We sell household goods online under our own brand and want a round robot vacuum cleaner for first-time buyers.
Most returns in this class arrive broken, get stuck, or need one worn part that the owner can't change.

1. Body diameter 330 mm nominal. It must pass a 370 mm gap between chair legs and go under furniture 105 mm high.
2. At most 3.6 kg with its battery, and carried in one hand.
3. It cleans hard floors and short carpet, also along walls. The dust bin holds at least 400 ml (0.2 kg), comes out without tools, and the air leaves filtered.
4. It works without a phone or set-up; the owner starts it and reads its state on the robot.
5. It drives at 0.25 m/s or more, crosses 8 mm door sills and stops at stairs.
6. It notices furniture at a push of 5 N or less, from the front or the side.
7. 14.4 V, rated power 24 W, one hour's cleaning per charge, recharged within 5 hours.
8. It uses our present dock and adapter. The dock touches the underside at two points 90 mm apart, 50 mm in from the front edge and 9 mm above the floor, and sends infrared signals that must be read from all round. The adapter gives 22.5 V, limited to 0.6 A, on a 5.5 x 2.1 mm plug.
9. Ultraviolet light treats the floor under the robot, and goes dark when it is lifted.
10. In its carton it survives a 0.8 m drop on any face. The owner can change battery, brushes and filter with one cross-head screwdriver.
11. 50,000 a year, at a factory cost of 60 dollars or less.

# The design

**Turning inside its own circle**

The 370 mm gap settles the layout first. With both drive wheels on the cross diameter, the round body turns on the spot without sweeping new floor. If I move the wheels 40 mm back to make room for longer rollers, the front sweeps a radius of 165 + 40 = 205 mm. That is a 410 mm circle, and the robot jams between the chair legs. So the wheels stay on the diameter, 230 mm apart, with a caster in the nose. The rollers lie between them, the battery ahead and the bin behind.

For finding its way I weigh a laser turret against bumping and turning. The turret brings a spinning sensor and a larger processor into a 60-dollar product. I choose touch, four cliff sensors and one infrared receiver. The receiver sits on the nose under a lens that looks all round, and sets the height at 91 mm.

**Getting over a sill**

I size the drive at the full 3.6 kg, 35 N. On carpet I assume a drag of 0.15 of the weight: 5.3 N, or 0.09 N m at each wheel of 34 mm radius. An 8 mm sill asks for more. Half the weight on a lever of √(34² − 26²) = 22 mm is 0.39 N m. A 50 mm wheel would need a grip of 1.08 to climb that edge; the 68 mm wheel needs 0.84. I take the larger one, with rubber tread blocks.

A brushed 385 motor drives each wheel through 12:48, 12:48 and 12:45 teeth, 60:1 in all. With 90% passed at each stage, 4.8 mN m becomes 0.21 N m rated and 28 mN m becomes 1.2 N m at stall. At 5,100 rpm the wheel turns at 85 rpm, which is 0.30 m/s.

The motor lies on the pivot of the wheel arm, and its can is the inner journal, so the arm needs no separate pivot shaft there. A spring pulls with 15 N on a 31 mm horn. At the wheel, 58.8 mm from the pivot, that is 7.9 N. The weight therefore holds the arms on their upper stops on a flat floor, and the wheels follow a dip for 20 mm. The hub reaches over the axle's bush, so the middle of the wheel is only 3 mm beyond it. Taken to the middle of the bush, 7 mm from the wheel's middle, the whole 35 N on one wheel bends the 3.94 mm axle to about 41 MPa.

The caster fork, the front of the roller guard and the tail skid hang low in the middle, so each has a ramp in front.

**The dirt's way to the bin**

A bristle roller and a rubber beater turn toward each other over a width of 156 mm. Two motors would be simpler to gear, but the second costs 75 g and a driver. One motor runs both through idlers, at 950 and 1,425 rpm. The deck hinges ahead of the rollers and floats 4 degrees up and 1.5 down, so it rides on carpet instead of lifting the wheels.

The fan could stand in the chassis or in the bin. In the chassis it needs a second air seal that the owner breaks each time he empties the bin. I put it behind the filter in the bin, with two sprung contacts for its current. The price is that the bin can't be rinsed with the fan in it. At 15,000 rpm the 48 mm impeller would give roughly 1.2 x 38² / 2 = 870 Pa, but the fan would draw 0.7 A and bring the loads to 1.85 A, or 26.6 W. So I pulse it down to 13,500 rpm. Its current falls with the cube of the speed, to about 0.7 x 0.9³ = 0.51 A, and the tip speed of 34 m/s is good for roughly 1.2 x 34² / 2 = 690 Pa.

The side brush reaches 76 mm from its shaft, which is 3.8 mm past the robot's side, so it sweeps along a wall.

**Feeling walls and edges**

The bumper slides back 4 mm on four posts. Two sprung arms hold it forward, each with a microswitch. The springs put 1.5 N on it at rest and 2.2 N at full travel. The rear posts run in slots with a slanted flank, so a push from the side also drives that side back.

The front cliff sensors look down 21 mm ahead of the caster's contact. At 0.3 m/s that leaves 70 ms to brake. A switch above each wheel arm trips in the last 6 degrees of the arm's drop, so a sill doesn't read as a lift; it also cuts the ultraviolet lamp.

**Power that travels by parcel**

A lithium pack is lighter, but it brings dangerous-goods rules to every parcel and a protection circuit to every robot. I take twelve sub-C nickel-metal hydride cells, 1,800 mAh and about 550 g. At 24 W, 1,500 mAh would last only 54 minutes, and 2,000 mAh would take 5.3 hours to charge. The pack meets three bronze leaves, so it changes without a plug. They stand off centre, and a reversed pack touches none.

The main board lies on the battery well with its sockets round the edge. The receiver has a four-way plug, so it can't go into a three-way cliff socket. Roller and fan have three-way plugs with an empty middle pin, so on the power switch's socket neither closes a circuit. The deck's leads have a loop, so that it can be let down with them plugged in.

**What 50,000 a year asks of the pieces**

At this volume nearly all plastic is injection moulded, mostly with walls of 1.8 to 2.6 mm and half a degree of draft. Chassis, covers and gear cases round the pack and wiring are flame-retardant PC-ABS; the outer skins are ABS. In the wheel drive, acetal and nylon gears take turns, so no plastic gear runs on its own kind. Axles and pins are cold headed, because turning eight gear pins a robot means 400,000 a year on lathes.

The cost aim also makes me share pieces. Both wheel drives and the roller drive use the same motor pinion and first gear, and one gear pin serves all four gearboxes.

**Building and mending it**

The chassis takes caster, sensors, bumper arms, side brush drive and wheel arms. The bridge follows from above; deck, lamp and bottom cover come from below. The main board goes in while every lead still lies open. Then come the bay roof, bin, top shell and bumper. Battery, rollers, guard and side brush go in last, from below, because the owner takes them out again. The battery door has two screws and the side brush one; the guard unclips, and the filter lifts out of the bin.

**Check against the brief**

1. Size: met. The body is 330 mm across and 333 mm long over the nose, for a gap of 370 mm, and 91 mm high, for a clearance of 105 mm.
2. Mass: met at 3.2 kg. The folding handle's pins lie between shell and faceplate, with four screws beside them. At 3.6 kg each screw takes about 9 N if they share evenly; the outer two lie nearer the pins and will take more, so the lift is to be tested.
3. Bin: the room inside is about 470 ml, and one button releases it. Its mouth stays open, so how much it holds in use is to be tested, and so is pick-up on carpet. The air leaves through a pleated filter with a foam seal, whose leakage is to be tested.
4. Use without a phone: met, with a display and three touch keys.
5. Speed: met at 0.30 m/s on 14.4 V; missed near the end of a charge, when the voltage sags: at the 11.2 V cut-off it is 0.30 x 11.2 / 14.4 = 0.23 m/s. The cut-off must rise above 12 V, or the wheel motors be wound faster. Sills: missed at a slant, because of the side brush; straight on, to be tested. The torque is there, for a moment above the rated value, but the grip must be proved. With the caster 8 mm up, the tail skid, 2 mm off the floor, touches down and lifts the body about 4 mm at the axle, so the wheels then drive on their springs alone, with about 8 N each. The side brush's hub hangs about 4 mm above the floor; straight on, the caster lifts it clear, but at a slant with the right side leading, it strikes. With 4 mm under the hub and 8 mm to cross, the brush and its drive must move up by more than 4 mm. The hub's arms now turn 2 mm below the bottom cover and the cliff sensor beside them, and 5 mm below the bumper's strip, so they must be shortened to clear sensor and strip, and the cover cut away above them; the room above the motor and the reach of the bristles have to be worked out. Braking at stairs: to be tested.
6. Push: from the front 2.2 N plus friction and switches; from the side up to 3.5 N before friction. Both to be tested.
7. Power and running time: not shown. By my estimates the loads add up to 1.66 A, or 23.9 W, and 25.9 Wh then last 65 minutes, but only if the pack gives all of it before the cut-off. Currents and usable capacity must be measured; if they fall short, the fan has to run slower still. I estimate 4 hours' charging for 1,500 mAh, so this pack takes 4 x 1,800 / 1,500 = 4.8 hours; that is close to the limit, and also to be tested.
8. Dock and adapter: contact places met, with plates 90 mm apart and 9.1 mm above the floor, centred 49 mm in and 14 mm deep, so they cover the 50 mm line; plug met by a 5.5 x 2.1 mm socket; range of the infrared to be tested.
9. Ultraviolet: met for a full lift, when a dropped wheel puts the lamp out. Missed by the switches if only the nose is tipped up a little: the robot rocks back on its tail skid, and no switch trips before the wheels have dropped at least 14 mm, with the nose 30 mm up or more. Until then the software must cut the lamp on the cliff sensors. This light can burn eyes and skin, so software alone won't do: a second switch on each wheel arm must break the lamp's supply as soon as the arm leaves its upper stop. Its place has to be worked out, and the lamp will also go dark on sills. The effect on the floor is to be tested.
10. Drop: to be tested. If the carton lets through 50 g, the pack pulls 270 N on two door screws. Owner's repairs: met, as the screws of battery door and side brush take the same size 1 cross-head driver, and rollers and filter need none.
11. Cost: not costed, so the 60 dollars aren't shown; pieces, bought parts and assembly must be priced before release. Touch navigation, one roller motor, shared gears and the nickel pack serve it.

Two more weak spots remain. At stall the last wheel pinion carries 1.2 / 0.018 = 67 N, about 60 MPa at the root of a nylon tooth, so the board cuts off a wheel motor whose encoder has stood still for half a second. That doesn't lower the first peak, and damp nylon yields at about 45 MPa. So the motor bridges must also limit the current to about half its stall value, which leaves 0.6 N m for a sill and about 30 MPa at the root. Whether the teeth then bear repeated stalls is to be tested. And the two idlers of the roller drive are both nylon, the price of sharing one piece; their wear needs an endurance test.

The model that follows doesn't yet have the changes under 5 and 9 or the current limit of the wheel motors, and all of these hold up its release. Next:

1. Place the lamp's switches and try them on a tipped robot.
2. Find the side brush's new height, then cross sills at a slant.
3. Measure running time, charging and pick-up.

design.py (build123d, millimetres) builds the pieces and their assembly, and ends with product, the parts list, where each made piece names the folder of its shop programs. Its other words: bodies: what moves as one, the first standing still; joins: how the copies of a body hold; joints: a tree, each at 0 in the pose drawn; stops: copies that meet at the end of a range; couples: gears, screws, belts and cables; followers: pushed along until they touch; rolls: how it runs on the floor; springs: their two ends; cables: drawn only; order: each copy with the way it comes from, and how far; show: about six seconds of the product at work; along: threaded on before the wire is fixed; bends: pressed aside as the other moves; limbs: a latch, tab or flap that bends as part of its piece; yearly: how many are made in a year; spec: the ratings, loads, sizes and flows of such a product; drives: what moves each axis; tools: tool points with their payload. Part 1 of 5:

FILE: design.py
"""Round robot vacuum cleaner, 330 mm. +y is forward, +x the robot's right, z = 0 the floor."""

import math
from functools import cache

from build123d import *


# ---- Mouldings and their screws
DRAFT, CASE_DRAFT, GRIP_L = 0.5, 1, 2.6
WALL, PLATE, RIB = 2.5, 2.0, 2.6
SCREW, SMALL_SCREW = 2.9, 2.2  # tapping screws
PILOT = {SCREW: 2.3, SMALL_SCREW: 1.75}
CLEAR = {SCREW: 3.2, SMALL_SCREW: 2.4}
BOSS = {SCREW: 6.2, SMALL_SCREW: 5.0}
HEAD_ROOM = {SCREW: 7.0, SMALL_SCREW: 5.4}
SIDES = (-1, 1)  # left, right

# ---- Skin
BODY_R, HEIGHT = 165, 91
RIM_Z, SEAM_Z = 16, 18.5  # the chassis plate shows between these, under the side wall
WALL_LEAN, EDGE_R = 2, 8
CROWN_Z, CROWN_R = 80.5, 4500
FACE_R, FACE_T, DECK_T = 154, 1.8, 4.3  # faceplate; depth of the shell's deck under the crown
BROW_Y, BROW_R = 10, 123.5  # front edge of the faceplate
BROW_END_Y, BROW_SWEEP = 2, 15  # where that edge meets the side wall, and its sweep in degrees
LEDGE_R, LEDGE_Y = 130, 17.5  # the deck runs on under the bumper
SHELL_SCREWS = [(s * x, y) for x, y in ((52, 45), (147, -22), (121.5, -89)) for s in SIDES]
SHELL_SEAT_Z = 64
FACE_SCREWS = [(s * x, y) for x, y in ((68, 47.5), (106.5, 56), (72, -30)) for s in SIDES]  # four stand beside the handle's pins
FACE_SEAT_Z = 71.5
FACE_PEGS = [(s * x, y) for x, y in ((52, -132), (128, -66)) for s in SIDES]
PEG_D, PEG_HOLE_D = 2.9, 3.5

# ---- Control panel
PANEL_Y, PANEL = -3, (122, 106)
LENS, LENS_Z, LENS_T = (119, 103), 75.7, 1.8
WINDOW_Y, WINDOW = 7.5, (97, 73)
SCREEN_Y, SCREEN = 12.5, (63, 50)
KEYS, KEY_D = [(-28.5, -33.5), (0, -44), (28.5, -33.5)], 15
TRAY_Z = LENS_Z - PLATE
LCD = (66, 53, 4.4)
DISPLAY_BOARD, DISPLAY_Z = (-42, 42, -50, 43), 66.4
DISPLAY_SCREWS = [(s * 38, y) for y in (-23, 38) for s in SIDES]
KEY_SPRING_D = 9
BOARD_T, SMALL_BOARD_T = 1.6, 1.2

# ---- Handle
HANDLE_Y, HANDLE_W, HANDLE_GAP = 11.5, 18.4, 0.8
HANDLE_END_X, HANDLE_TIP_Y, HANDLE_CHEEK_X, HANDLE_CORNER_R = 87, 49.3, 75, 6  # the ends have a straight inner cheek, to swing clear of the faceplate
HANDLE_R = math.hypot(HANDLE_END_X, HANDLE_TIP_Y + HANDLE_W / 2 - HANDLE_Y)
HANDLE_AXIS_Y, HANDLE_AXIS_Z, HANDLE_PIN_D, HANDLE_PIN_L = 57.5, 74.6, 5, 29
HANDLE_LOW_Z, HANDLE_SWING = 73.2, 80
SCOOP_Y, SCOOP_EDGE, TROUGH_Z = 78.5, 1.2, 72.7
GRIP_Y, GRIP = 101, (62, 30, 2.2)  # the swell that a finger lifts

# ---- Bumper
BUMP, BUMPER_GAP, BUMPER_LIFT = 4, 4.5, 2.8
NOSE_Y, NOSE, NOSE_Z, NOSE_BLEND = 153.5, (44, 28.5), 85.5, 5
EYE_Y, EYE_D, CAP_T = 154, 19, 1.5
DIMPLE_R, DIMPLE_SLOPE, DIMPLE_H = 7.1, 36, 3.8
EYE_BOARD, EYE_BOARD_Z, EYE_SCREW_X = (37, 11), 73, 14.5
STRIP_Z, STRIP_T, STRIP_R = 15.8, 3.2, 155
STRIP_POSTS = [(s * x, y) for x, y in ((68, 130), (149, 25)) for s in SIDES]
STRIP_SEAT_Z, POST_D, BUMP_ASIDE = 68, 10.6, 2.6
RUNNER_X, RUNNER_Y, SLIDER_AT = 40, 156, (143, 15.6)
LEVER_AT, LEVER_Z, LEVER_W, LEVER_T, LEVER_L = (28, 122.3), 21, 4.8, 3, 43  # bumper arms
LEVER_PEG, LEVER_ANCHOR_Y, LEVER_SPRING_Z, LEVER_SPRING_D = 24, 141, 30, 4.4
BUMP_SWITCH_AT, SWITCH_SEAT_Z, BUMP_PRESSED, LEVER_STOP_X = (39.6, 112.3), 19.6, 1, 57.5

# ---- Switch recess on the right side
RECESS_ANGLE, RECESS_W, RECESS_TOP, RECESS_R = -25.5, 33, 48, 154.5
ROCKER_AT, JACK_AT = (-6.8, 33), (7.4, 33)  # along the wall and above the floor

# ---- Bin
BIN_HALF, BIN_TOP, BIN_LEAN, SEAM = 114.6, 69, 1.5, 0.4
BIN_FRONT, BIN_WALL_X, BIN_PULL = -45, 114.4, 125
LID_Z, LID_FRONT = BIN_TOP - SEAM - PLATE, -99.4
SUMP_Z, SUMP_X, SUMP_R = 14.5, 104, 151
MOUTH_X, MOUTH_Z, BIN_LEAD_IN = 78, (24, 42), 2.4
BIN_SCREWS, BIN_SEAT_Z = [(s * x, y) for x, y in ((58, -122), (92, -112)) for s in SIDES], 57
TAB_R, TAB_HALF, TAB_GAP = 24, 36, 0.9
BUTTON_Y, BUTTON_D, BUTTON_SEAT_Z, BUTTON_RIM, BUTTON_TRAVEL, BUTTON_DOME = -140, 27, 74.6, 1.2, 1, 0.5
BUTTON_LEGS, BUTTON_LEG_D, BUTTON_LEG_Z = [(s * 8, BUTTON_Y) for s in SIDES], 3, 56
ARCH_W, ARCH_TOP, ARCH_R = 67, 61, 24
SLOT_H, SLOT_PITCH, SLOT_WEB = 1.7, 3.7, 5.4
LOW_SLOTS, LOW_SLOT_Z = (30.8, 30.8, 30.8, 25), 25.8
HIGH_SLOTS, HIGH_SLOT_Z = (20, 15, 10), 44.6
SKID, SKID_Z = (-13.2, 13.2, -159, -141), 2
MOP_LUG, MOP_LUG_Z = (38, 64, -147, -138), 8
SKID_RAMP, MOP_LUG_RAMP = 25, 30  # their fronts ride over a sill
DOOR_Y, DOOR_Z, KNUCKLE_D, DOOR_SWING = -97.2, 63.5, 4, 92
CATCH_X, CATCH_Y, CATCH_Z, CATCH_W, CATCH_T, CATCH_BARB, CATCH_SWING = 90, BIN_FRONT - 0.2, 53.5, 6, 1.2, 0.7, 5  # the door's two catches
LATCH_Y, LATCH_Z, LATCH_PIN_D, HOOK_Y, HOOK_Z = -155, 70.3, 3, -109, 76.6
LATCH_W, HOOK_L, HOOK_RAMP, LATCH_SPRING_Y, LATCH_SPRING_D, LATCH_CUP_Z = 9, 5.6, 28, -125, 5, 59
LATCH_SCREWS, CRADLE_X = [(s * 22, -150) for s in SIDES], 15
FILTER, FILTER_Y, FILTER_LIFT, PLEATS = (88, 46.5, 14), -76.8, 56, 28
SEAL, SEAL_HOLE, SEAL_R, SEAL_T = (88, 46.5), (74, 32.5), 3, 4
COLLAR, COLLAR_H, COLLAR_RIM = (85, 43.5), 6, 3.6  # the seal's seat on the fan housing, ahead of the door's hinge
FAN_Y, FAN_DEPTH, FAN_WALL, SCROLL_W, INLET_D = -116.4, 17, 100, 76, 28
FAN_SCREWS = [(s * 29, s * 16) for s in SIDES]
FAN_H = LID_Z - SUMP_Z
FAN_Z = SUMP_Z + FAN_H / 2
IMPELLER_D, IMPELLER_BACK, BLADES, SCROLL_WALL, TONGUE = 48, 4.6, 9, 1.3, -60
CONTACT_AT, CONTACT_Z, STRIP_GAUGE = (108.5, -41.3), 34, 0.3  # fan contacts
CLIP_X, CLIP_W, CLIP_L, CLIP_Z = 106.5, 9, 14, 62.8
FAN_LEAD_X, FAN_LEAD_Z, BULKHEAD_Y = CLIP_X + 1, CLIP_Z - 5.5, LID_FRONT - PLATE - 0.1
LEAF_W, LEAF_L, BEND_R = 6, 20, 2  # bend radius in gauges

# ---- Chassis and bottom cover
FRONT_Y, FRONT_R, FRONT_WALL_Z = -1.5, 159, 58
BAY_X, BAY_END, BAY_ROOF = 116, -107, (-52, 158, 3)  # the roof's front edge, radius and thickness
DECK_BAY = (-96, 98, BIN_FRONT - 1, 38.5)
BRIDGE_Z, BRIDGE_T, BRIDGE_REAR, BRIDGE_FRONT, BRIDGE_WINDOW = 55.5, 3, -43.5, 39.4, (34, 97, -35, 34.5)
BRIDGE_SCREWS, BRIDGE_EAR_Z = [(s * 64, 48.8) for s in SIDES], 26.5
COVER_Z, COVER_R, COVER_BEVEL, TYRE_SLOT = 9.5, 153, (4, 1.8), (-34, 40)
COVER_TOP = COVER_Z + WALL
COVER_SCREWS = [(s * x, y) for x, y in ((30, 48), (123.5, -77), (39, 131)) for s in SIDES]  # the rear pair stand beside the bin's rails
PACK, PACK_Y, WELL_TOP = (138, 46, 44), 80.5, 58.6
HATCH_SCREWS = [(s * 77, PACK_Y) for s in SIDES]
PACK_CONTACTS = [(x, 97) for x in (56, 47, 38)]  # plus, thermistor, minus; off centre, so a reversed pack touches none
PACK_LEAF_FOOT, PACK_LEAF_L, PACK_LEAF_TIP, PACK_LEAF_LEG, PACK_LEAF_HOLE = 4.5, 20, (2.5, 30), (2.6, 1), 1.5
MAIN_BOARD, MAIN_Z = (-72, 72, 53.5, 112), 61.8
MAIN_SCREWS = [(s * 68, PACK_Y + dy) for dy in (-23, 23) for s in SIDES]  # in the well's corners, beside the cells
MAIN_PROPS = [(0, 63.5), (-8, 102)]
PH, XH, VH = 2, 2.5, 3.96  # pitches of the JST plugs
SOCKETS = {  # side-entry sockets of the main board: the edge, and the place along it
    "left wheel": ("left", 67.5), "left drop": ("left", 77.5), "left cliff": ("left", 85.5),
    "right wheel": ("right", 67.5), "right drop": ("right", 77.5), "right cliff": ("right", 85.5), "side motor": ("right", 94),
    "left dock": ("front", -57), "left bump": ("front", -47), "left front cliff": ("front", -36), "receiver": ("front", 5),
    "right dock": ("front", 57), "right bump": ("front", 47), "right front cliff": ("front", 36),
    "bin switch": ("rear", -60), "display": ("rear", -24), "lamp": ("rear", -4), "fan": ("rear", 10), "roller": ("rear", 24), "charger": ("rear", 40), "switch": ("rear", 59),
}
DISPLAY_SOCKET_Y, CLIFF_SOCKET_X, EYE_SOCKET_X, ENCODER_WIRE_R = 10, 8.6, -7.4, 11
CASTER_Y, CASTER_D, CASTER_W, CASTER_TRAIL, FORK_D, FORK_Z = 128, 22, 10, 8, 39, 26
TOWER_Z, STEM_D, STEM_Z, STEM_TOP, CASTER_PIN, GRIP_RING = 30, 4, 23.5, 50, (3, 16), (3.6, 4.2, 1.2)  # the ring as it sits, sprung in by its socket
CLIFFS = [(-35, 141, 194), (35, 141, -14), (-116, 89, 232), (116, 89, -52)]  # x, y, heading
CLIFF_BOARD, CLIFF_Z, CLIFF_SCREW_X, CLIFF_EYE_X = (23, 9), 26, -8, 1.5
CLIFF_TUBE, CLIFF_PITCH, CLIFF_LEDGE_Z, CLIFF_PRISM = (4.6, 6.2), 6.2, 10.7, 22  # the prisms cross the two beams at the floor
DOCK_AT, DOCK_PLATE, DOCK_GAUGE, DOCK_LEG, DOCK_PINCH = (45, 116), (22, 14), 0.4, 6, 0.15
LAMP_AT, LAMP_L, LAMP_CAP, LAMP_WINDOW = (0, 46.4), 42, 8, (24, 7)
INVERTER = (26, 12, 9)

# ---- Gear trains: (module, teeth, profile shift)
PINION, FIRST_WHEEL, FIRST_PINION = (0.5, 12, 0.3), (0.5, 48, -0.3), (0.7, 12, 0.3)
SECOND_WHEEL, SECOND_PINION, AXLE_WHEEL = (0.7, 48, -0.3), (0.8, 12, 0.3), (0.8, 45, -0.3)
IDLER, ROLLER_WHEEL, BEATER_WHEEL = (0.7, 34, 0), (0.7, 30, 0), (0.7, 20, 0)
SIDE_PINION, SIDE_WHEEL, SIDE_SECOND, SIDE_OUTPUT = (0.5, 9, 0.4), (0.5, 45, -0.4), (0.5, 11, 0.4), (0.5, 48, -0.4)
PRESSURE_ANGLE, BACKLASH = 20, 0.12  # backlash in modules, off each tooth
LAYER_A, LAYER_B, BOX_IN, BOX_OUT, BOX_WALL = (2.8, 6.8), (7.4, 11.4), 12, 14, 1.8  # heights over the motor's face
PINION_Z, PINION_L, PINION_BORE, SIDE_PINION_BORE = 2.4, 4.4, 2.29, 1.99
GEAR_PIN_D, GEAR_PIN_SEAT, END_PLAY = 2, 1.98, 0.2
LONE_PIN_PLAY, PIN_PLAY = 0.06, 0.15  # in a gear case that takes one pin, and in one that goes onto several
GATE_SINK, FIRST_WELL, SECOND_WELL, SIDE_WELL, SIDE_GEAR_HUB = 0.6, 5.8, 6.8, 5.8, 7.2  # a well round the bore keeps the gate's scar under the running face

# ---- Motors: can diameter and length, shaft diameter and length, boss diameter, screw pitch
CAN_385, CAN_370 = (27.7, 37.8, 2.3, 12, 10, 16), (24.4, 30.8, 2, 7, 6.4, 17)
MOTOR_SCREW_Z, TIE_Z, TIE = 1.5, -32, (2.5, 1, 1.3)  # the tie's width, thickness and the loom's radius
TAB_L, ENCODER_Z, MAGNET_Z, MAGNET = 5, -40.6, -43.6, (13, 3)

# ---- Drive wheels
TRACK, WHEEL_D, WHEEL_W, HUB_D, TREADS, WHEEL_DROP = 230, 68, 16, 58, 20, 20
AXLE_Z = WHEEL_D / 2
ARM_X = TRACK / 2 + WHEEL_W / 2 + 1
ARM_R, ARM_NOSE_R, STUB_D = 21.5, 14, 8
HORN_H, HORN_W, HORN_T, HORN_ROOT, HORN_PEG_D = 31, 8, 2.9, (-9, 14), 4
HOOD = (102.8, 140.9, -38.2, 75.9)
HOOD_SCREWS = [(124, -41.6), (108, 79.3), (144.3, -8)]
HOOD_Z = AXLE_Z + ARM_R
SPRING_X, SPRING_Y, SPRING_D, SPRING_POST = 132, -24, 7.5, (3, 4.4)
AXLE_BUSH, TAIL_BUSH, SIDE_BUSH = (4, 8, 8), (3, 6, 4), (4, 8, 8)
GEAR_SEAT_D, HUB_SEAT_D, HUB_BORE, TYRE_STRETCH = 4.4, 3.8, 3.75, 1

# ---- Brush deck: places as (y, z)
ROLLER_AT, ROLLER_D, BEATER_AT, BEATER_D = (-19, 20), 40, (17, 15.3), 30
ROLLER_X, SEGMENT_L, SEGMENTS, ROWS, VANES = -77, 39, 4, 6, 6
SHAFT_W, SHAFT_END, JOURNAL_D, JOURNAL_L, CORE_D, CAP_W = 4, 87, 3, 6, 18, 8
DECK_X, DECK_REAR, DECK_Z, GUARD_Z = (-87, 82.5), -42.5, 14, 5
OUTLET, LIP_FOOT, LIP_TIP, LIP_H, LIP_T, LIP_WALL, APRON_L = (-75, 75, 28.5, 40.5), (-78, 78, 22.5, 43), (-81.5, 81.5, 17.5, 45.6), 3, 0.9, 2.2, 6  # the way to the bin, and the rubber lip round it
DECK_RESTS, DECK_REST_X, DECK_REST_TOP = ((24, 34), (19.4, 26.4)), 101.5, 16.2  # left and right
DECK_STOPS, DECK_STOP_Y, BRIDGE_PROP = (-60, 25), -27, (58, -37)
DECK_PIVOT, DECK_ARM_X, DECK_PIN_D, DECK_SINK, DECK_FLOAT = (47, 14), 66, 3.8, 1.5, 4
GUARD_FRONT, GUARD_RAMP_Y, GUARD_RAMP, GUARD_MOUTH = 38, 22, 18, (-37.5, 33)  # its nose rides over a sill
TOES, TOE_W, TOE_Z, TOE_L = (-36, 31.5), 4.4, (11.2, 13.4), 2  # they hook the guard into the motor plate on the right
CLASP_Y, CLASP_W, CLASP_T, CLASP_GAP, CLASP_TOP, CLASP_BARB = -1, 16, 1.8, 2.4, 26, 0.9  # a finger latch holds it on the left
BLADE_T, BLADE_TRAIL, BLADE_Z = 1, 8.5, (0.3, 11)
DECK_BOX_SCREWS = [(-27, 50), (29, 36), (1, 7.5)]
IDLER_ANGLE, FIRST_ANGLE = 75, 36
BAIL_D, BAIL_Y, BAIL_Z, BAIL_TOPS, BAIL_RAMP = 1.2, (-40.4, 35.5), 4.2, (10.5, 13.8), 23

# ---- Side brush
SIDE_AT, SIDE_HEADING, SIDE_Z, SIDE_R, SIDE_ARMS, SIDE_HEX = (92.5, 99), 105, 33, 76, 3, 5  # the bristles reach past the side of the body
SIDE_EARS = [(-19.5, 0), (5, 18.3)]
SIDE_HUB_Z, SIDE_HEX_L, BRUSH_SCREW = 21.2, 4.3, (2.5, 6)
TUFT_ROOT, TUFT_W, TUFT_T = 8, 3, 1.6

# ---- Microswitch 13 x 6 and rocker switch 15 x 10.5, as sold
SWITCH, SWITCH_PITCH, SWITCH_PINS, SWITCH_HINGE, SWITCH_LEVER, SWITCH_REST, SWITCH_PRESSED = (12.8, 6.5, 5.8), 6.5, 5.08, (-5.4, 5.3), 10.8, 12.5, 9
LONG_LEVER, SWITCH_PEG_D, PUSH_NUT = 17, 1.95, (1.55, 6, 0.25)
COM, NO, NC = -SWITCH_PINS, 0, SWITCH_PINS  # terminals along the case
ROCKER_RIM, ROCKER_CUT, ROCKER_DEPTH, ROCKER_TILT = (15, 10.5, 1.5), (13.5, 8.5), 10.5, 11


def sin(degrees):
    return math.sin(math.radians(degrees))


def cos(degrees):
    return math.cos(math.radians(degrees))


def tan(degrees):
    return math.tan(math.radians(degrees))


def polar(r, angle, at=(0, 0)):
    return (at[0] + r * cos(angle), at[1] + r * sin(angle))


def heading(a, b):
    return math.degrees(math.atan2(b[1] - a[1], b[0] - a[0]))


def crown(r, inset=0.0):
    """Height of the domed top at radius r."""
    return CROWN_Z - CROWN_R + math.sqrt((CROWN_R - inset) ** 2 - r * r)


def centres(a, b):
    return a[0] * ((a[1] + b[1]) / 2 + a[2] + b[2])


def tip_r(gear):
    return gear[0] * (gear[1] / 2 + 1 + gear[2])


def meshed(angle, driver, at, driven, to):
    """The turn of a driven gear that puts its gaps on the driver's teeth."""
    way = heading(at, to)
    return way + 180 + 180 / driven[1] - (angle - way) * driver[1] / driven[1]


# Shafts of the wheel arm, measured from its pivot
ARM_FIRST = (-centres(PINION, FIRST_WHEEL), 0)
ARM_SECOND = (ARM_FIRST[0] - centres(FIRST_PINION, SECOND_WHEEL), 0)
ARM_AXLE = (ARM_SECOND[0] - centres(SECOND_PINION, AXLE_WHEEL), 0)
PIVOT_Y = -ARM_AXLE[0]
ARM_SCREWS = [(ARM_AXLE[0] - ARM_R - 0.4, 0), (-12, 17.3), (-12, -17.3)]

# Shafts of the roller gearbox: the second idler bridges from the first to the beater
IDLER_1 = polar(centres(ROLLER_WHEEL, IDLER), IDLER_ANGLE, ROLLER_AT)
SPAN, NEAR, FAR = math.dist(IDLER_1, BEATER_AT), centres(IDLER, IDLER), centres(IDLER, BEATER_WHEEL)
IDLER_2 = polar(NEAR, heading(IDLER_1, BEATER_AT) + math.degrees(math.acos((SPAN**2 + NEAR**2 - FAR**2) / (2 * SPAN * NEAR))), IDLER_1)
DECK_FIRST = polar(centres(IDLER, FIRST_PINION), FIRST_ANGLE, IDLER_1)
DECK_MOTOR = polar(centres(PINION, FIRST_WHEEL), 0, DECK_FIRST)

# Shafts of the side gearbox, which folds back under its motor
SIDE_GEAR = (centres(SIDE_PINION, SIDE_WHEEL), 0)
SIDE_SHAFT = (SIDE_GEAR[0] - centres(SIDE_SECOND, SIDE_OUTPUT), 0)


# ======== Sketches
def poly(*points):
    with BuildSketch() as outline:
        area = sum(a[0] * b[1] - a[1] * b[0] for a, b in zip(points, points[1:] + points[:1]))
        Polygon(*(points if area > 0 else points[::-1]), align=None)
    return outline.sketch


def rect(x0, x1, y0, y1, r=0.0):
    with BuildSketch() as outline:
        with Locations(((x0 + x1) / 2, (y0 + y1) / 2)):
            RectangleRounded(abs(x1 - x0), abs(y1 - y0), r) if r else Rectangle(abs(x1 - x0), abs(y1 - y0))
    return outline.sketch


def tile(w, h, at=(0, 0), r=0.0):
    return rect(at[0] - w / 2, at[0] + w / 2, at[1] - h / 2, at[1] + h / 2, r)


def disc(d, *places):
    with BuildSketch() as outline:
        with Locations(*(places or [(0, 0)])):
            Circle(d / 2)
    return outline.sketch


def oval(size, y, grow=0.0):
    with BuildSketch() as outline:
        with Locations((0, y)):
            Ellipse(size[0] / 2 + grow, size[1] / 2 + grow)
    return outline.sketch


def hexagon(across_flats):
    return poly(*[polar(across_flats / 2 / cos(30), 60 * k) for k in range(6)])


def belt(circles, grow=0.0):
    """The outline drawn taut round circles (x, y, r), given anticlockwise."""
    pairs = list(zip(circles, circles[1:] + circles[:1]))
    ways = [heading(a, b) - math.degrees(math.acos((a[2] - b[2]) / math.dist(a[:2], b[:2]))) for a, b in pairs]
    with BuildSketch() as outline:
        with BuildLine():
            for (a, b), before, way in zip(pairs, ways[-1:] + ways, ways):
                CenterArc(a[:2], a[2] + grow, before, (way - before) % 360)
                Line(polar(a[2] + grow, way, a), polar(b[2] + grow, way, b))
        make_face()
    return outline.sketch


def stadium(w, h, y=0.0):
    return belt([((h - w) / 2, y, h / 2), ((w - h) / 2, y, h / 2)])


@cache
def teeth(gear):
    """Involute spur gear with a tooth on +x; each flank is the arc through three points of its involute."""
    module, count, shift = gear
    pitch = module * count / 2
    base, tip, root = pitch * cos(PRESSURE_ANGLE), tip_r(gear), pitch - module * (1.25 - shift)
    thick = module * (math.pi / 2 + 2 * shift * tan(PRESSURE_ANGLE) - BACKLASH)

    def involute(r):
        angle = math.acos(min(1, base / r))
        return math.tan(angle) - angle

    start = max(base, root)
    flank = [(r, math.degrees(thick / 2 / pitch + involute(pitch) - involute(r))) for r in (start, (start + tip) / 2, tip)]
    edges = []
    for k in range(count):
        turn, step = 360 * k / count, 360 / count
        up, down = [polar(r, turn - a) for r, a in flank], [polar(r, turn + a) for r, a in flank[::-1]]
        gap = [polar(root, turn + flank[0][1]), polar(root, turn + step - flank[0][1])]
        floor = [down[2], *gap, polar(start, turn + step - flank[0][1])] if start > root else gap
        edges += [Edge.make_three_point_arc(*up), Edge.make_line(up[2], down[0]), Edge.make_three_point_arc(*down)]
        edges += [Edge.make_line(a, b) for a, b in zip(floor, floor[1:])]
    return Face(Wire(edges))


# ======== Features
def prism(outline, z0, z1, lean=DRAFT):
    """The outline, true to size at z0, drawn to z1 and narrowing on the way by its draft."""
    way = Vector(0, 0, 1 if z1 > z0 else -1)
    solids = [Solid.extrude(Pos(0, 0, z0) * face, way * abs(z1 - z0)) for face in outline.faces()]
    if lean:
        solids = [s.draft([f for f in s.faces() if abs(f.normal_at().Z) < 0.5], Plane((0, 0, z0), z_dir=way), lean) for s in solids]
    return solids[0] if len(solids) == 1 else Compound(solids)


def along_x(outline, x0, x1):
    """An outline in (y, z), drawn from x0 to x1."""
    return Plane.YZ * prism(outline, x0, x1, 0)


def along_y(outline, y0, y1):
    """An outline in (x, z), drawn from y0 to y1."""
    return Plane.XZ * prism(outline, -y0, -y1, 0)


def pad(outline, z0, z1, lean=DRAFT):
    add(prism(outline, z0, z1, lean))


def pocket(outline, z0, z1, lean=DRAFT):
    add(prism(outline, z0, z1, lean), mode=Mode.SUBTRACT)


def cut(*solids):
    add(list(solids), mode=Mode.SUBTRACT)


def turned(*profile):
    """A solid of revolution about z from (r, z) corners."""
    return Solid.revolve((Plane.XZ * poly(*profile)).face(), 360, Axis.Z)


def bore(d, z0, z1, places=((0, 0),), lean=0.0, lead=0.3):
    """Holes with a lead-in at z0."""
    way = math.copysign(lead, z1 - z0)
    hole = turned((0, z0), (d / 2 + lead, z0), (d / 2, z0 + way), (d / 2 - abs(z1 - z0 - way) * tan(lean), z1), (0, z1))
    cut(*[Pos(*p) * hole for p in places])


def seat(d, z0, z1, places=((0, 0),), lead=0.3):
    """Holes for a press fit: a lead-in at z0, a drafted entry, and a straight grip at the far end."""
    way = 1 if z1 > z0 else -1
    mouth = d / 2 + (abs(z1 - z0) - GRIP_L) * tan(0.7)
    hole = turned((0, z0), (mouth + lead, z0), (mouth, z0 + way * lead), (d / 2, z1 - way * GRIP_L), (d / 2, z1), (0, z1))
    cut(*[Pos(*p) * hole for p in places])


def bosses(places, root, top, depth, screw=SCREW):
    """Screw bosses from root to top, cored from the top."""
    pad(disc(BOSS[screw] + 2 * abs(top - root) * tan(DRAFT), *places), root, top)
    bore(PILOT[screw], top, top + math.copysign(depth, root - top), places, DRAFT)


def columns(places, foot, top):
    """Hollow columns that take a screw's head and the driver up to the piece above."""
    room = HEAD_ROOM[SCREW] + 2 * (top - foot) * tan(DRAFT) - 0.4
    pad(disc(room + 3.2, *places), foot + PLATE / 2, top)
    pocket(disc(room, *places), foot, top - PLATE)
    pocket(disc(CLEAR[SCREW], *places), top - PLATE, top, 0)


def barb_core(place, width, reach, depth, slope=0):
    """The steel that comes up along z to form a barb's catching face; the wall lies on x = 0, and the barb begins at z = 0."""
    face = poly((-1, -slope), (reach + 1, slope * (reach + 1)), (reach + 1, -depth), (-1, -depth))
    return place * (prism(rect(0, reach + 0.1, -width / 2, width / 2), 1, -depth, -DRAFT) & along_y(face, -width, width))


def barb(place, width, reach, depth, slope=0):
    """A barb with its lead-in, and the window under it that the mould needs."""
    tip = slope * reach + 0.4
    add(place * along_y(poly((-0.4, 0), (reach, 0), (reach, tip), (-0.4, tip + 1.6 * (reach + 0.4) - slope)), -width / 2, width / 2))
    cut(barb_core(place, width, reach, depth, slope))


def switch_pins(place):
    """Two pins for a microswitch; a push nut on one holds it down."""
    add(place * prism(disc(SWITCH_PEG_D, *[(s * SWITCH_PITCH / 2, 0) for s in SIDES]), -0.5, SWITCH[2] + 1.4, 0))


@cache
def skin(inset=0.0, top=None, lift=0.0, foot=0.0):
    """The body of revolution that all outer covers are cut from."""
    top = inset if top is None else top
    with BuildPart() as body:
        with BuildSketch(Plane.XZ) as section:
            wall = [(BODY_R - inset - (z - SEAM_Z) * tan(WALL_LEAN), z) for z in (foot, HEIGHT)]
            Polygon((0, foot), *wall, (0, HEIGHT), align=None)
            with Locations((0, CROWN_Z + lift - CROWN_R)):
                Circle(CROWN_R - top, mode=Mode.INTERSECT)
            fillet(section.vertices().filter_by(lambda v: v.X > 1).sort_by(Axis.Y)[-1], EDGE_R - inset)
        revolve(axis=Axis.Z)
    return Rot(0, 0, -90) * body.part.solid()


# ======== Frames of the sub-assemblies
def arm_frame(side):
    """Origin on the motor's face, x forward, z outward."""
    return Plane((side * ARM_X, PIVOT_Y, AXLE_Z), x_dir=(0, 1, 0), z_dir=(side, 0, 0)).location


def switch_frame(x, y, z, side):
    """A microswitch lying on z, its lever toward +y and its tip toward side * x."""
    return Plane((x, y, z + SWITCH[2] * (side < 0)), x_dir=(side, 0, 0), z_dir=(0, 0, side)).location


def cliff_frame(x, y, turn):
    return Pos(x, y) * Rot(0, 0, turn)


DECK_FRAME = Plane((DECK_X[1], 0, 0), x_dir=(0, 1, 0), z_dir=(1, 0, 0)).location
SIDE_FRAME = Plane((*SIDE_AT, SIDE_Z), x_dir=(*polar(1, SIDE_HEADING), 0), z_dir=(0, 0, -1)).location
FAN_FRAME = Plane((0, FAN_Y, FAN_Z), x_dir=(-1, 0, 0), z_dir=(0, 1, 0)).location  # y up, z forward
FILTER_FRAME = Plane((0, FILTER_Y, SUMP_Z + FILTER[1] / 2), x_dir=(1, 0, 0), z_dir=(0, -1, 0)).location
RECESS_FRAME = Rot(0, 0, RECESS_ANGLE) * Plane.YZ.location  # x along the wall, y up, z outward
GRILLE_FRAME = Plane.XZ.location  # y up, z rearward
SIDE_EAR_PLACES = [polar(y, SIDE_HEADING - 90, polar(x, SIDE_HEADING, SIDE_AT)) for x, y in SIDE_EARS]
BRUSH_AT = polar(SIDE_SHAFT[0], SIDE_HEADING, SIDE_AT)
PRESSED_TIP = SWITCH_HINGE[1] + LONG_LEVER * sin(SWITCH_REST - SWITCH_PRESSED) + 0.15
BIN_SWITCH_AT = (-BIN_WALL_X - PRESSED_TIP, -60)
BIN_SWITCH_FRAME = Plane((*BIN_SWITCH_AT, SWITCH_SEAT_Z + SWITCH[2]), x_dir=(0, 1, 0), z_dir=(0, 0, -1)).location
HORN_DROPPED = [(x * cos(WHEEL_DROP) - y * sin(WHEEL_DROP), x * sin(WHEEL_DROP) + y * cos(WHEEL_DROP)) for x, y in (HORN_ROOT, (-HORN_W / 2, HORN_H))]


def horn_back(z):
    """Where the horn's rear edge is at this height when the wheel has dropped."""
    (y0, z0), (y1, z1) = HORN_DROPPED
    return PIVOT_Y + y0 + (y1 - y0) * (z - AXLE_Z - z0) / (z1 - z0)


# The horn meets the drop switch only in the last 6 degrees, so that sills and dips don't read as a lift
DROP_SWITCH_AT = (ARM_X + 1.8 - SWITCH_HINGE[0] - LONG_LEVER, horn_back(HOOD_Z + PLATE + SWITCH[2] / 2 + 1.6) - PRESSED_TIP)


# ======== Top shell, faceplate, handle and control panel
def brow(shift=0.0, grow=0.0):
    """All that lies behind the faceplate's front edge."""
    far, near = BODY_R + 15, BROW_R - 20
    edge = [(x, BROW_END_Y + shift + (BODY_R - x) * tan(BROW_SWEEP)) for x in (far, near)]
    with BuildSketch() as outline:
        add(poly((far, -far), *edge, *[(-x, y) for x, y in edge[::-1]], (-far, -far)))
        add(disc(2 * (BROW_R + grow), (0, BROW_Y + shift)))
        fillet(outline.vertices().filter_by(lambda v: near < abs(v.X) < FACE_R), 6)
    return outline.sketch


def tab(grow=0.0):
    """The bin's tab in plan: round about the button, flaring to the rim."""
    flare_r, corner_r, waist = 22, 5, 14
    neck = polar(TAB_R + grow, waist, (0, BUTTON_Y))
    flare = polar(TAB_R + flare_r, waist, (0, BUTTON_Y))
    turn = math.degrees(math.acos((flare[0] - TAB_HALF + corner_r) / (flare_r + corner_r)))
    corner = polar(flare_r + corner_r, 180 + turn, flare)
    with BuildSketch() as outline:
        with BuildLine():
            RadiusArc((-neck[0], neck[1]), neck, TAB_R + grow)
            for s in SIDES:
                a, b, c = [(s * x, y) for x, y in (neck, polar(corner_r + grow, turn, corner), polar(corner_r + grow, 0, corner))]
                RadiusArc(a, b, -s * (flare_r - grow))
                RadiusArc(b, c, s * (corner_r + grow))
                Polyline(c, (c[0], -BODY_R - 40), (0, -BODY_R - 40))
        make_face()
    return outline.sketch


def handle_band(grow=0.0, scoop=False):
    """The handle in plan; with scoop, the finger room behind it too."""
    half, tip = HANDLE_W / 2 + grow, HANDLE_TIP_Y - grow
    outer, inner = HANDLE_R + half, HANDLE_R - half - 0.5 * scoop
    cheek, edge, corner = HANDLE_CHEEK_X - grow, HANDLE_END_X + half, HANDLE_CORNER_R + grow
    outside = half - (2 if scoop else 0.5)
    heel = (HANDLE_END_X, HANDLE_TIP_Y + HANDLE_W / 2)
    turn = heading((0, HANDLE_Y), heel)
    shoulder = polar(half, turn, heel)
    knee = (cheek, HANDLE_Y + math.sqrt(inner**2 - cheek**2))
    lip = (math.sqrt(inner**2 - (SCOOP_Y - grow - HANDLE_Y) ** 2), SCOOP_Y - grow) if scoop else (0, HANDLE_Y + inner)
    with BuildSketch() as outline:
        with BuildLine():
            ThreePointArc((-shoulder[0], shoulder[1]), (0, HANDLE_Y + outer), shoulder)
            for s in SIDES:
                end = [(edge, heel[1]), (edge, tip + outside), (edge - outside, tip), (cheek + corner, tip), (cheek, tip + corner)]
                a, b, c, d, e, f, g, h = [(s * x, y) for x, y in (shoulder, *end, knee, lip)]
                RadiusArc(a, b, s * half)
                Line(b, c)
                RadiusArc(c, d, s * outside)
                Line(d, e)
                RadiusArc(e, f, s * corner)
                Line(f, g)
                RadiusArc(g, h, -s * inner)
            if scoop:
                Line((-lip[0], lip[1]), lip)
        make_face()
    return outline.sketch


def bin_outline(grow=0.0):
    """The bin's wall seen from behind."""
    top, low = BIN_TOP + grow, RIM_Z - 6
    half = [BIN_HALF + grow + (BIN_TOP - z) * tan(BIN_LEAN) for z in (low, top)]
    with BuildSketch() as outline:
        add(poly((half[0], low), (half[1], top), (-half[1], top), (-half[0], low)))
        fillet(outline.vertices().group_by(Axis.Y)[-1], 2.5 + grow)
    return outline.sketch


def bin_opening():
    return along_y(bin_outline(), -BODY_R - 40, -100)


def recess_notch():
    lean = (RECESS_TOP - COVER_Z) * tan(DRAFT)
    half = RECESS_W / 2
    return RECESS_FRAME * prism(poly((half + lean, COVER_Z), (half, RECESS_TOP), (-half, RECESS_TOP), (-half - lean, COVER_Z)), RECESS_R, BODY_R + 60, 0)


def trough(grow=0.0):
    return prism(handle_band(HANDLE_GAP + grow, scoop=True), CROWN_Z, TROUGH_Z - grow)


def pin_beds(grow=0.0):
    """Beds of the handle's pins, and the wells that its heels swing down into; the tip of each heel stops on its well's front wall."""
    reach, under = HANDLE_AXIS_Y - HANDLE_TIP_Y - 0.6, HANDLE_AXIS_Z - HANDLE_LOW_Z
    stop = (HANDLE_AXIS_Y + under * sin(HANDLE_SWING) - reach * cos(HANDLE_SWING) + 0.02, HANDLE_AXIS_Z - under * cos(HANDLE_SWING) - reach * sin(HANDLE_SWING))
    play, floor, rear = HANDLE_GAP + 0.4 + grow, HANDLE_AXIS_Z - HANDLE_PIN_D / 2 - 0.1, HANDLE_TIP_Y - 1.2 - grow
    front = [(stop[0] + grow + (z - stop[1]) * tan(92 - HANDLE_SWING), z) for z in (stop[1] - 1.4 + grow / 10, TROUGH_Z)]
    section = poly((rear, CROWN_Z), (rear + 0.2, front[0][1]), *front, (front[1][0] + 0.2, CROWN_Z))
    beds = [prism(tile(HANDLE_PIN_L + 1 + 2 * grow, HANDLE_PIN_D + 0.3 + 2 * grow, (s * HANDLE_END_X, HANDLE_AXIS_Y)), CROWN_Z, floor - grow) for s in SIDES]
    wells = [prism(rect(s * (HANDLE_CHEEK_X - play), s * (HANDLE_END_X + HANDLE_W / 2 + play), 0, BODY_R), CROWN_Z, RIM_Z) & along_x(section, -BODY_R, BODY_R) for s in SIDES]
    return beds + wells


def face_cups(grow=0.0):
    return prism(disc(BOSS[SMALL_SCREW] + 0.8 + 2 * grow, *FACE_SCREWS), CROWN_Z, FACE_SEAT_Z - grow)


def shell_cutback():
    """The side walls end where the bumper begins; the deck runs on under its flange."""
    ahead = prism(rect(-BODY_R - 9, BODY_R + 9, -20, BODY_R + 9) - brow(), HEIGHT, RIM_Z)
    return ahead - prism(disc(2 * FACE_R - 0.5), 0, HEIGHT, 0)


def tab_notch():
    return prism(tab(TAB_GAP + 0.1), CROWN_Z, BIN_TOP - 1)


def make_top_shell():
    under_face = skin(FACE_T + 0.1)
    sunk = prism(disc(2 * FACE_R + 0.5), BIN_TOP, HEIGHT, 0) - under_face
    with BuildPart() as shell:
        add(skin(foot=SEAM_Z))
        cut(sunk, skin(WALL, DECK_T))
        cut(shell_cutback())
        pocket(rect(-BODY_R, BODY_R, LEDGE_Y, BODY_R) - disc(2 * LEDGE_R, (0, BROW_Y)), SEAM_Z, HEIGHT, 0)
        cut(bin_opening(), recess_notch())
        cut(tab_notch())
        # Handle trough, pin beds and the cups for the faceplate's bosses
        below_deck = skin(WALL, DECK_T - 1)
        for outside in (trough(PLATE), *pin_beds(PLATE), *face_cups(1.6).solids()):
            add(outside & below_deck)
        cut(trough(), face_cups())
        for room in pin_beds():
            cut(room)
        pocket(disc(CLEAR[SMALL_SCREW], *FACE_SCREWS), FACE_SEAT_Z, FACE_SEAT_Z - PLATE, 0)
        # Tray under the lens
        pad(oval(LENS, PANEL_Y, PLATE), TRAY_Z, crown(LENS[0] / 2, DECK_T - 1), 0)
        pocket(oval(LENS, PANEL_Y, 0.2), LENS_Z, HEIGHT, 0)
        pocket(oval(WINDOW, WINDOW_Y) + disc(KEY_D, *KEYS), TRAY_Z, LENS_Z, 0)
        bosses(DISPLAY_SCREWS[:2], TRAY_Z + 0.5, DISPLAY_Z + BOARD_T, 6.5, SMALL_SCREW)
        bosses(DISPLAY_SCREWS[2:], LENS_Z - 0.5, DISPLAY_Z + BOARD_T, 6.5, SMALL_SCREW)
        for place in SHELL_SCREWS:
            under = crown(math.hypot(*place), DECK_T)
            bosses([place], under + 0.8, SHELL_SEAT_Z, under - SHELL_SEAT_Z + 0.4)
        # The latch's pocket and the faceplate's peg holes
        pocket(rect(-LATCH_W / 2 - 1, LATCH_W / 2 + 1, HOOK_Y - 0.3, HOOK_Y + HOOK_L + 1), BIN_TOP, HEIGHT, 0)
        pocket(disc(PEG_HOLE_D, *FACE_PEGS), BIN_TOP, HEIGHT, 0)
    return shell.part


def make_faceplate():
    with BuildPart() as plate:
        add(skin())
        cut(skin(FACE_T))
        add(prism(disc(2 * FACE_R) & brow(), BIN_TOP, HEIGHT, 0), mode=Mode.INTERSECT)
        pocket(tab(TAB_GAP), BIN_TOP, HEIGHT, 0)
        pocket(handle_band(HANDLE_GAP, scoop=True), BIN_TOP, HEIGHT, 0)
        fillet(plate.edges().filter_by(lambda e: abs(e.center().Y - SCOOP_Y + HANDLE_GAP) < 0.01 and e.length > HANDLE_W).sort_by(Axis.Z)[-1], SCOOP_EDGE)
        pocket(oval(PANEL, PANEL_Y, -1.8), BIN_TOP, HEIGHT, 0)
        edge = crown(PANEL[0] / 2)
        loft([Pos(0, 0, edge + rise) * oval(PANEL, PANEL_Y, 1.6 * rise) for rise in (-1.4, 1)], mode=Mode.SUBTRACT)  # bevel round the lens
        for place in FACE_SCREWS:
            under = crown(math.hypot(*place), FACE_T)
            bosses([place], under + 0.5, FACE_SEAT_Z, under - FACE_SEAT_Z, SMALL_SCREW)
        for place in FACE_PEGS:
            under = crown(math.hypot(*place), FACE_T)
            pad(disc(PEG_D, place), under + 0.5, under - 2.6, 0)
    return plate.part


def grip_swell(inset=0.0):
    """A barrel about x whose crest stands above the handle's middle."""
    length, width, rise = GRIP
    girth, bow = (width / 2) ** 2 / (2 * rise), (length / 2) ** 2 / (2 * rise)
    r, end = girth - inset, length / 2 + 12
    with BuildPart() as swell:
        with BuildSketch():
            with BuildLine():
                drop = end**2 / (2 * bow)
                ThreePointArc((-end, r - drop), (0, r), (end, r - drop))
                Polyline((end, r - drop), (end, 0), (-end, 0), (-end, r - drop))
            make_face()
        revolve(axis=Axis.X)
    return Pos(0, GRIP_Y, crown(GRIP_Y) + rise - girth) * Rot(-90, 0, 0) * swell.part


def knee_relief():
    """Under the handle's inner corners, which swing past the faceplate's edge."""
    return prism(rect(0.5 - HANDLE_CHEEK_X, HANDLE_CHEEK_X - 0.5, HANDLE_AXIS_Y + 3, HANDLE_AXIS_Y + 6.5), HANDLE_LOW_Z - 1, HANDLE_AXIS_Z + 3.9)


def make_handle():
    with BuildPart() as handle:
        add(prism(handle_band(), HANDLE_AXIS_Z, HEIGHT, 1) & (skin() + grip_swell()))
        pad(handle_band(), HANDLE_AXIS_Z, HANDLE_LOW_Z, 0)
        for s in SIDES:  # a pin on both cheeks of each end
            add(along_x(disc(HANDLE_PIN_D, (HANDLE_AXIS_Y, HANDLE_AXIS_Z)), s * HANDLE_END_X - HANDLE_PIN_L / 2, s * HANDLE_END_X + HANDLE_PIN_L / 2))
        hollow = prism(handle_band(-1.9), HANDLE_AXIS_Z - HANDLE_PIN_D / 2 - 0.1, HEIGHT, 2) & (skin(PLATE) + grip_swell(PLATE))
        cut(hollow - prism(tile(2 * BODY_R, 1.3, (0, HANDLE_AXIS_Y)), HEIGHT, HANDLE_LOW_Z))  # a rib ties each pair of pins
        heel = disc(2 * (HANDLE_AXIS_Y - HANDLE_TIP_Y + HANDLE_GAP / 2), (HANDLE_AXIS_Y, HANDLE_AXIS_Z))  # rounded about the pins, to swing clear
        cut(along_x(rect(HANDLE_TIP_Y - 1, HANDLE_AXIS_Y - 1, HANDLE_AXIS_Z, HEIGHT) - heel, -BODY_R, BODY_R), knee_relief())
    return handle.part


def make_lens():
    with BuildPart() as lens:
        extrude(oval(LENS, 0), LENS_T)
    return lens.part


def make_bezel():
    with BuildPart() as bezel:
        extrude(oval(WINDOW, WINDOW_Y, 1.5), -1.3)
        extrude(oval(WINDOW, WINDOW_Y, -0.2), 1.2)
        pocket(stadium(*SCREEN, SCREEN_Y), -1.3, 1.2, 0)
    return bezel.part


# ======== Bumper and receiver
def nose(inset=0.0):
    """The swelling that carries the receiver, and runs on down the front."""
    shoulder = crown(NOSE_Y) + BUMPER_LIFT - 2
    rows = [(shoulder, 0, 0), (shoulder + 3, 1.6, 0.3), (shoulder + 5.6, 5.2, 1.2), (NOSE_Z, 10, 3)]
    sections = [Pos(0, 0, z - inset * k / 3) * oval((NOSE[0] - 2 * dx, NOSE[1] - 2 * dy), NOSE_Y, -inset * (1 - k / 5)) for k, (z, dx, dy) in enumerate(rows)]
    with BuildPart() as body:
        loft(sections)
        loft([Pos(0, 0, STRIP_Z) * oval(NOSE, NOSE_Y, 0.6 - inset), sections[0]])
    return body.part


def bumper_cutback():
    return prism(brow(BUMPER_GAP + 1.1, 0.2), HEIGHT, COVER_Z)


def make_bumper():
    with BuildPart() as bumper:
        add(skin(lift=BUMPER_LIFT, foot=STRIP_Z))
        add(nose())
        fillet(bumper.edges(Select.NEW).filter_by(lambda e: e.center().Z > STRIP_Z + 1), NOSE_BLEND)
        cut(skin(WALL, lift=BUMPER_LIFT))
        cut(nose(WALL))
        cut(bumper_cutback())
        for s in SIDES:  # it slides on the chassis' wall by two ribs, and on the shell's deck by two pads
            add(prism(tile(1.8, 20, (s * RUNNER_X, RUNNER_Y)), CROWN_Z, FRONT_WALL_Z + 0.2) & skin(WALL - 0.8, lift=BUMPER_LIFT))
            heel = FRONT_Y + math.sqrt((FRONT_R - 1.75) ** 2 - (RUNNER_X - 0.7) ** 2) + BUMP + 0.1  # takes a hard knock to that wall
            add(prism(rect(s * RUNNER_X - 0.7, s * RUNNER_X + 0.7, heel, BODY_R), FRONT_WALL_Z + 1, FRONT_WALL_Z - 8) & skin(WALL - 0.8, lift=BUMPER_LIFT))
            pad(tile(5, 1.6, (s * SLIDER_AT[0], SLIDER_AT[1])), crown(math.hypot(*SLIDER_AT)) + 0.8, crown(SLIDER_AT[0] - 2, FACE_T) + 0.1, 0)
        pocket(disc(EYE_D - 0.2, (0, EYE_Y)), NOSE_Z - WALL - 0.1, HEIGHT, 0)
        for place in STRIP_POSTS:
            under = crown(math.hypot(*place), WALL) + BUMPER_LIFT
            bosses([place], under + 0.8, STRIP_SEAT_Z, under - STRIP_SEAT_Z - 0.2)
        bosses([(s * EYE_SCREW_X, NOSE_Y - 1) for s in SIDES], NOSE_Z - 2.4, EYE_BOARD_Z + SMALL_BOARD_T, 7.5, SMALL_SCREW)
    return bumper.part


def make_bumper_strip():
    """Runs under the chassis' edge; its posts slide in slots of the chassis."""
    foot = STRIP_Z - STRIP_T
    with BuildPart() as strip:
        with BuildSketch(Plane.XY.offset(foot)):
            Circle(BODY_R - 0.5)
            Circle(STRIP_R, mode=Mode.SUBTRACT)
            add(oval(NOSE, NOSE_Y) - disc(2 * STRIP_R))
            for x, y in STRIP_POSTS:
                add(belt([(x, y, 7), (*polar(STRIP_R + 2, heading((0, 0), (x, y))), 7)]))
            add(brow(BUMPER_GAP + 1.1), mode=Mode.SUBTRACT)
        extrude(amount=STRIP_T)
        columns(STRIP_POSTS, foot, STRIP_SEAT_Z)
        chamfer([face.outer_wire().edge() for face in strip.faces().filter_by(Plane.XY).group_by(Axis.Z)[-1]], 1)
        for angle in (45, 75, 105, 135):  # nibs that locate the bumper's wall
            add(Rot(0, 0, angle) * prism(rect(BODY_R - WALL - 0.9, BODY_R - WALL - 0.1, -5, 5), STRIP_Z, STRIP_Z + 2, 0))
    return strip.part

def make_receiver_lens():
    """A conical dimple turns light from all round down, through the flat underside, onto the receiver."""
    r, top, low = EYE_D / 2 - 0.25, HEIGHT - CAP_T, NOSE_Z - WALL
    floor = top - 0.5 - DIMPLE_H
    dimple = [(0, floor), (DIMPLE_R - DIMPLE_H / tan(DIMPLE_SLOPE), floor), (DIMPLE_R, top - 0.5), (DIMPLE_R, top)]
    with BuildPart() as lens:
        add(turned(*dimple, (r - 0.15, top), (r, low), (r + 0.8, low), (r + 0.8, low - 1.2), (r - 1.6, low - 1.2), (r - 1.7, floor - 1.2), (0, floor - 1.2)))
    return lens.part


def make_receiver_cap():
    r = EYE_D / 2
    with BuildPart() as cap:
        Cylinder(r, CAP_T, align=(Align.CENTER, Align.CENTER, Align.MIN))
        fillet(cap.edges().sort_by(Axis.Z)[-1], 0.6)
        pad(disc(2 * DIMPLE_R - 0.1) - disc(2 * DIMPLE_R - 2.1), 0, -0.4, 0)  # centres it in the lens, clear of the dimple
    return cap.part


ARM_BARB = (Pos(LEVER_PEG + 1.2, 0, LEVER_SPRING_Z - LEVER_Z + 0.8), 1.6, 0.9, LEVER_SPRING_Z - LEVER_Z + 0.8)  # keeps the spring's hook on


def make_bumper_arm():
    with BuildPart() as arm:
        extrude(belt([(0, 0, LEVER_W / 2), (LEVER_L, 0, LEVER_W / 2)]) + disc(9.4), LEVER_T)
        pocket(disc(BOSS[SMALL_SCREW] + 0.4), 0, LEVER_T, 0)
        pad(disc(3, (LEVER_PEG, 0)), LEVER_T, LEVER_SPRING_Z - LEVER_Z + 3.6)
        barb(*ARM_BARB)
    return arm.part


INSERT_FLANGE = math.sqrt((BODY_R - WALL - (RECESS_TOP + 1.8 - SEAM_Z) * tan(WALL_LEAN)) ** 2 - (RECESS_W / 2 + 2.8) ** 2) - 0.1


def make_switch_insert():
    """The recess in the right wall, with the cut-outs of rocker switch and charging socket."""
    half, top, back = RECESS_W / 2 - 0.2, RECESS_TOP - 0.2, RECESS_R - 1.8
    flange = INSERT_FLANGE
    with BuildPart() as insert:
        pad(rect(-half - 3, half + 3, SEAM_Z, top + 2), flange, flange - 1.6, 0)
        add(prism(rect(-half, half, SEAM_Z, top), flange, BODY_R) & (RECESS_FRAME.inverse() * skin(0.15)))  # its rim lies flush in the wall
        pad(rect(-half, half, SEAM_Z, top), flange - 1.6, back, 1)
        pocket(rect(-half + 1.4, half - 1.4, SEAM_Z + 1.4, top - 1.4, 1), BODY_R, RECESS_R, 1)
        pocket(tile(ROCKER_CUT[1], ROCKER_CUT[0], ROCKER_AT) + disc(8.2, JACK_AT), RECESS_R, back, 0)
    return insert.part


# ======== Bin
def arch(grow=0.0, foot=SEAM_Z):
    half, top = ARCH_W / 2 + grow, ARCH_TOP + grow
    flare = (top - foot) * tan(DRAFT)
    with BuildSketch() as outline:
        add(poly((half + flare, foot), (half, top), (-half, top), (-half - flare, foot)))
        fillet(outline.vertices().group_by(Axis.Y)[-1], ARCH_R + grow)
    return outline.sketch


def arch_opening():
    return along_y(arch(foot=COVER_Z), -BODY_R - 40, -BODY_R + 12)


def latch_slot():
    return prism(rect(-LATCH_W / 2 - 1, LATCH_W / 2 + 1, BUTTON_Y + TAB_R - 4, HOOK_Y + HOOK_L + 1), LID_Z - 1, LATCH_Z + 2.6)


def bin_top_room(grow=0.0):
    return [skin(WALL - grow) & prism(rect(-BODY_R, BODY_R, -BODY_R - 9, 0), 0, LID_Z + grow, 0), skin(WALL - grow) & prism(tab(grow - PLATE), LID_Z - 1, HEIGHT)]


def make_bin_top():
    """Rear wall, lid of the fan room and the raised tab round the button."""
    outside = skin(foot=SEAM_Z)
    with BuildPart() as top:
        add(outside & along_y(bin_outline(-SEAM), -BODY_R - 9, LID_FRONT))
        add(outside & prism(tab(), LID_Z, HEIGHT))
        for room in bin_top_room():
            cut(room)
        cut(arch_opening(), latch_slot())
        roof = crown(-BUTTON_Y, 1.2)
        pad(disc(BUTTON_D + 3.4, (0, BUTTON_Y)), BUTTON_SEAT_Z, roof - 0.4, 0)  # collar that stops the button
        pocket(disc(BUTTON_D + 0.3, (0, BUTTON_Y)), HEIGHT, BUTTON_SEAT_Z - 1)
        bosses(BIN_SCREWS, LID_Z + 0.5, BIN_SEAT_Z, LID_Z - BIN_SEAT_Z + 0.4)
        bosses(LATCH_SCREWS, roof - 0.6, LID_Z, 9, SMALL_SCREW)
        for s in SIDES:  # keepers over the latch's pins and the door's pins
            pad(tile(1.8, 5, (s * CRADLE_X, LATCH_Y)), roof - 0.8, LATCH_Z + LATCH_PIN_D / 2 + 0.1)
            pad(tile(2.9, 2, (s * FAN_LEAD_X, BULKHEAD_Y - RIB / 2)), LID_Z + 0.5, FAN_LEAD_Z + 0.8)  # shuts the lead's notch
            pad(rect(s * (FAN_WALL / 2 + 0.3), s * (BIN_WALL_X - RIB - 0.2), LID_FRONT - 1.5, LID_FRONT), LID_Z, DOOR_Z - 0.5)  # shuts the gap behind the hinge
            pad(rect(s * (BIN_WALL_X - 2.1), s * (BIN_WALL_X - 0.8), LID_FRONT - 1, DOOR_Y + 1.9), LID_Z, LID_Z + 1.3, 0)
            pad(rect(s * (BIN_WALL_X - 2.1), s * (BIN_WALL_X - 0.8), DOOR_Y - 1.9, DOOR_Y + 1.9), LID_Z, DOOR_Z + KNUCKLE_D / 2 + 0.1, 0)
    return top.part


def foot(box, z, ramp, inset=0.0):
    """A skid or lug under the bin, ramped in front; with an inset, its hollow."""
    x0, x1, y0, y1 = *sorted(box[:2]), *box[2:]
    toe, top = (y1 - inset * tan(ramp / 2), z + inset), SEAM_Z if inset else RIM_Z
    nose = (toe[0] + (top - toe[1]) / tan(ramp), top)
    side = along_x(poly((y0 - 1, top), (y0 - 1, toe[1]), toe, nose), x0 - 1, x1 + 1)
    return prism(rect(x0 + inset, x1 - inset, y0 + inset, nose[0] + 3, 2 - inset), top, toe[1], 3) & side


def bin_nose(half, lead):
    """All that lies behind the bin's front, whose corners lead it into the bay."""
    corner = [(half + 2, -BODY_R - 1), (half + 2, BIN_FRONT - lead - 2), (half - lead, BIN_FRONT)]
    return poly(*corner, *[(-x, y) for x, y in corner[::-1]])


def catch_dimples():
    return [along_y(rect(s * CATCH_X - CATCH_W / 2 - 0.4, s * CATCH_X + CATCH_W / 2 + 0.4, CATCH_Z - 2.6, CATCH_Z - 0.05), CATCH_Y - CATCH_BARB - 0.2, 0) for s in SIDES]
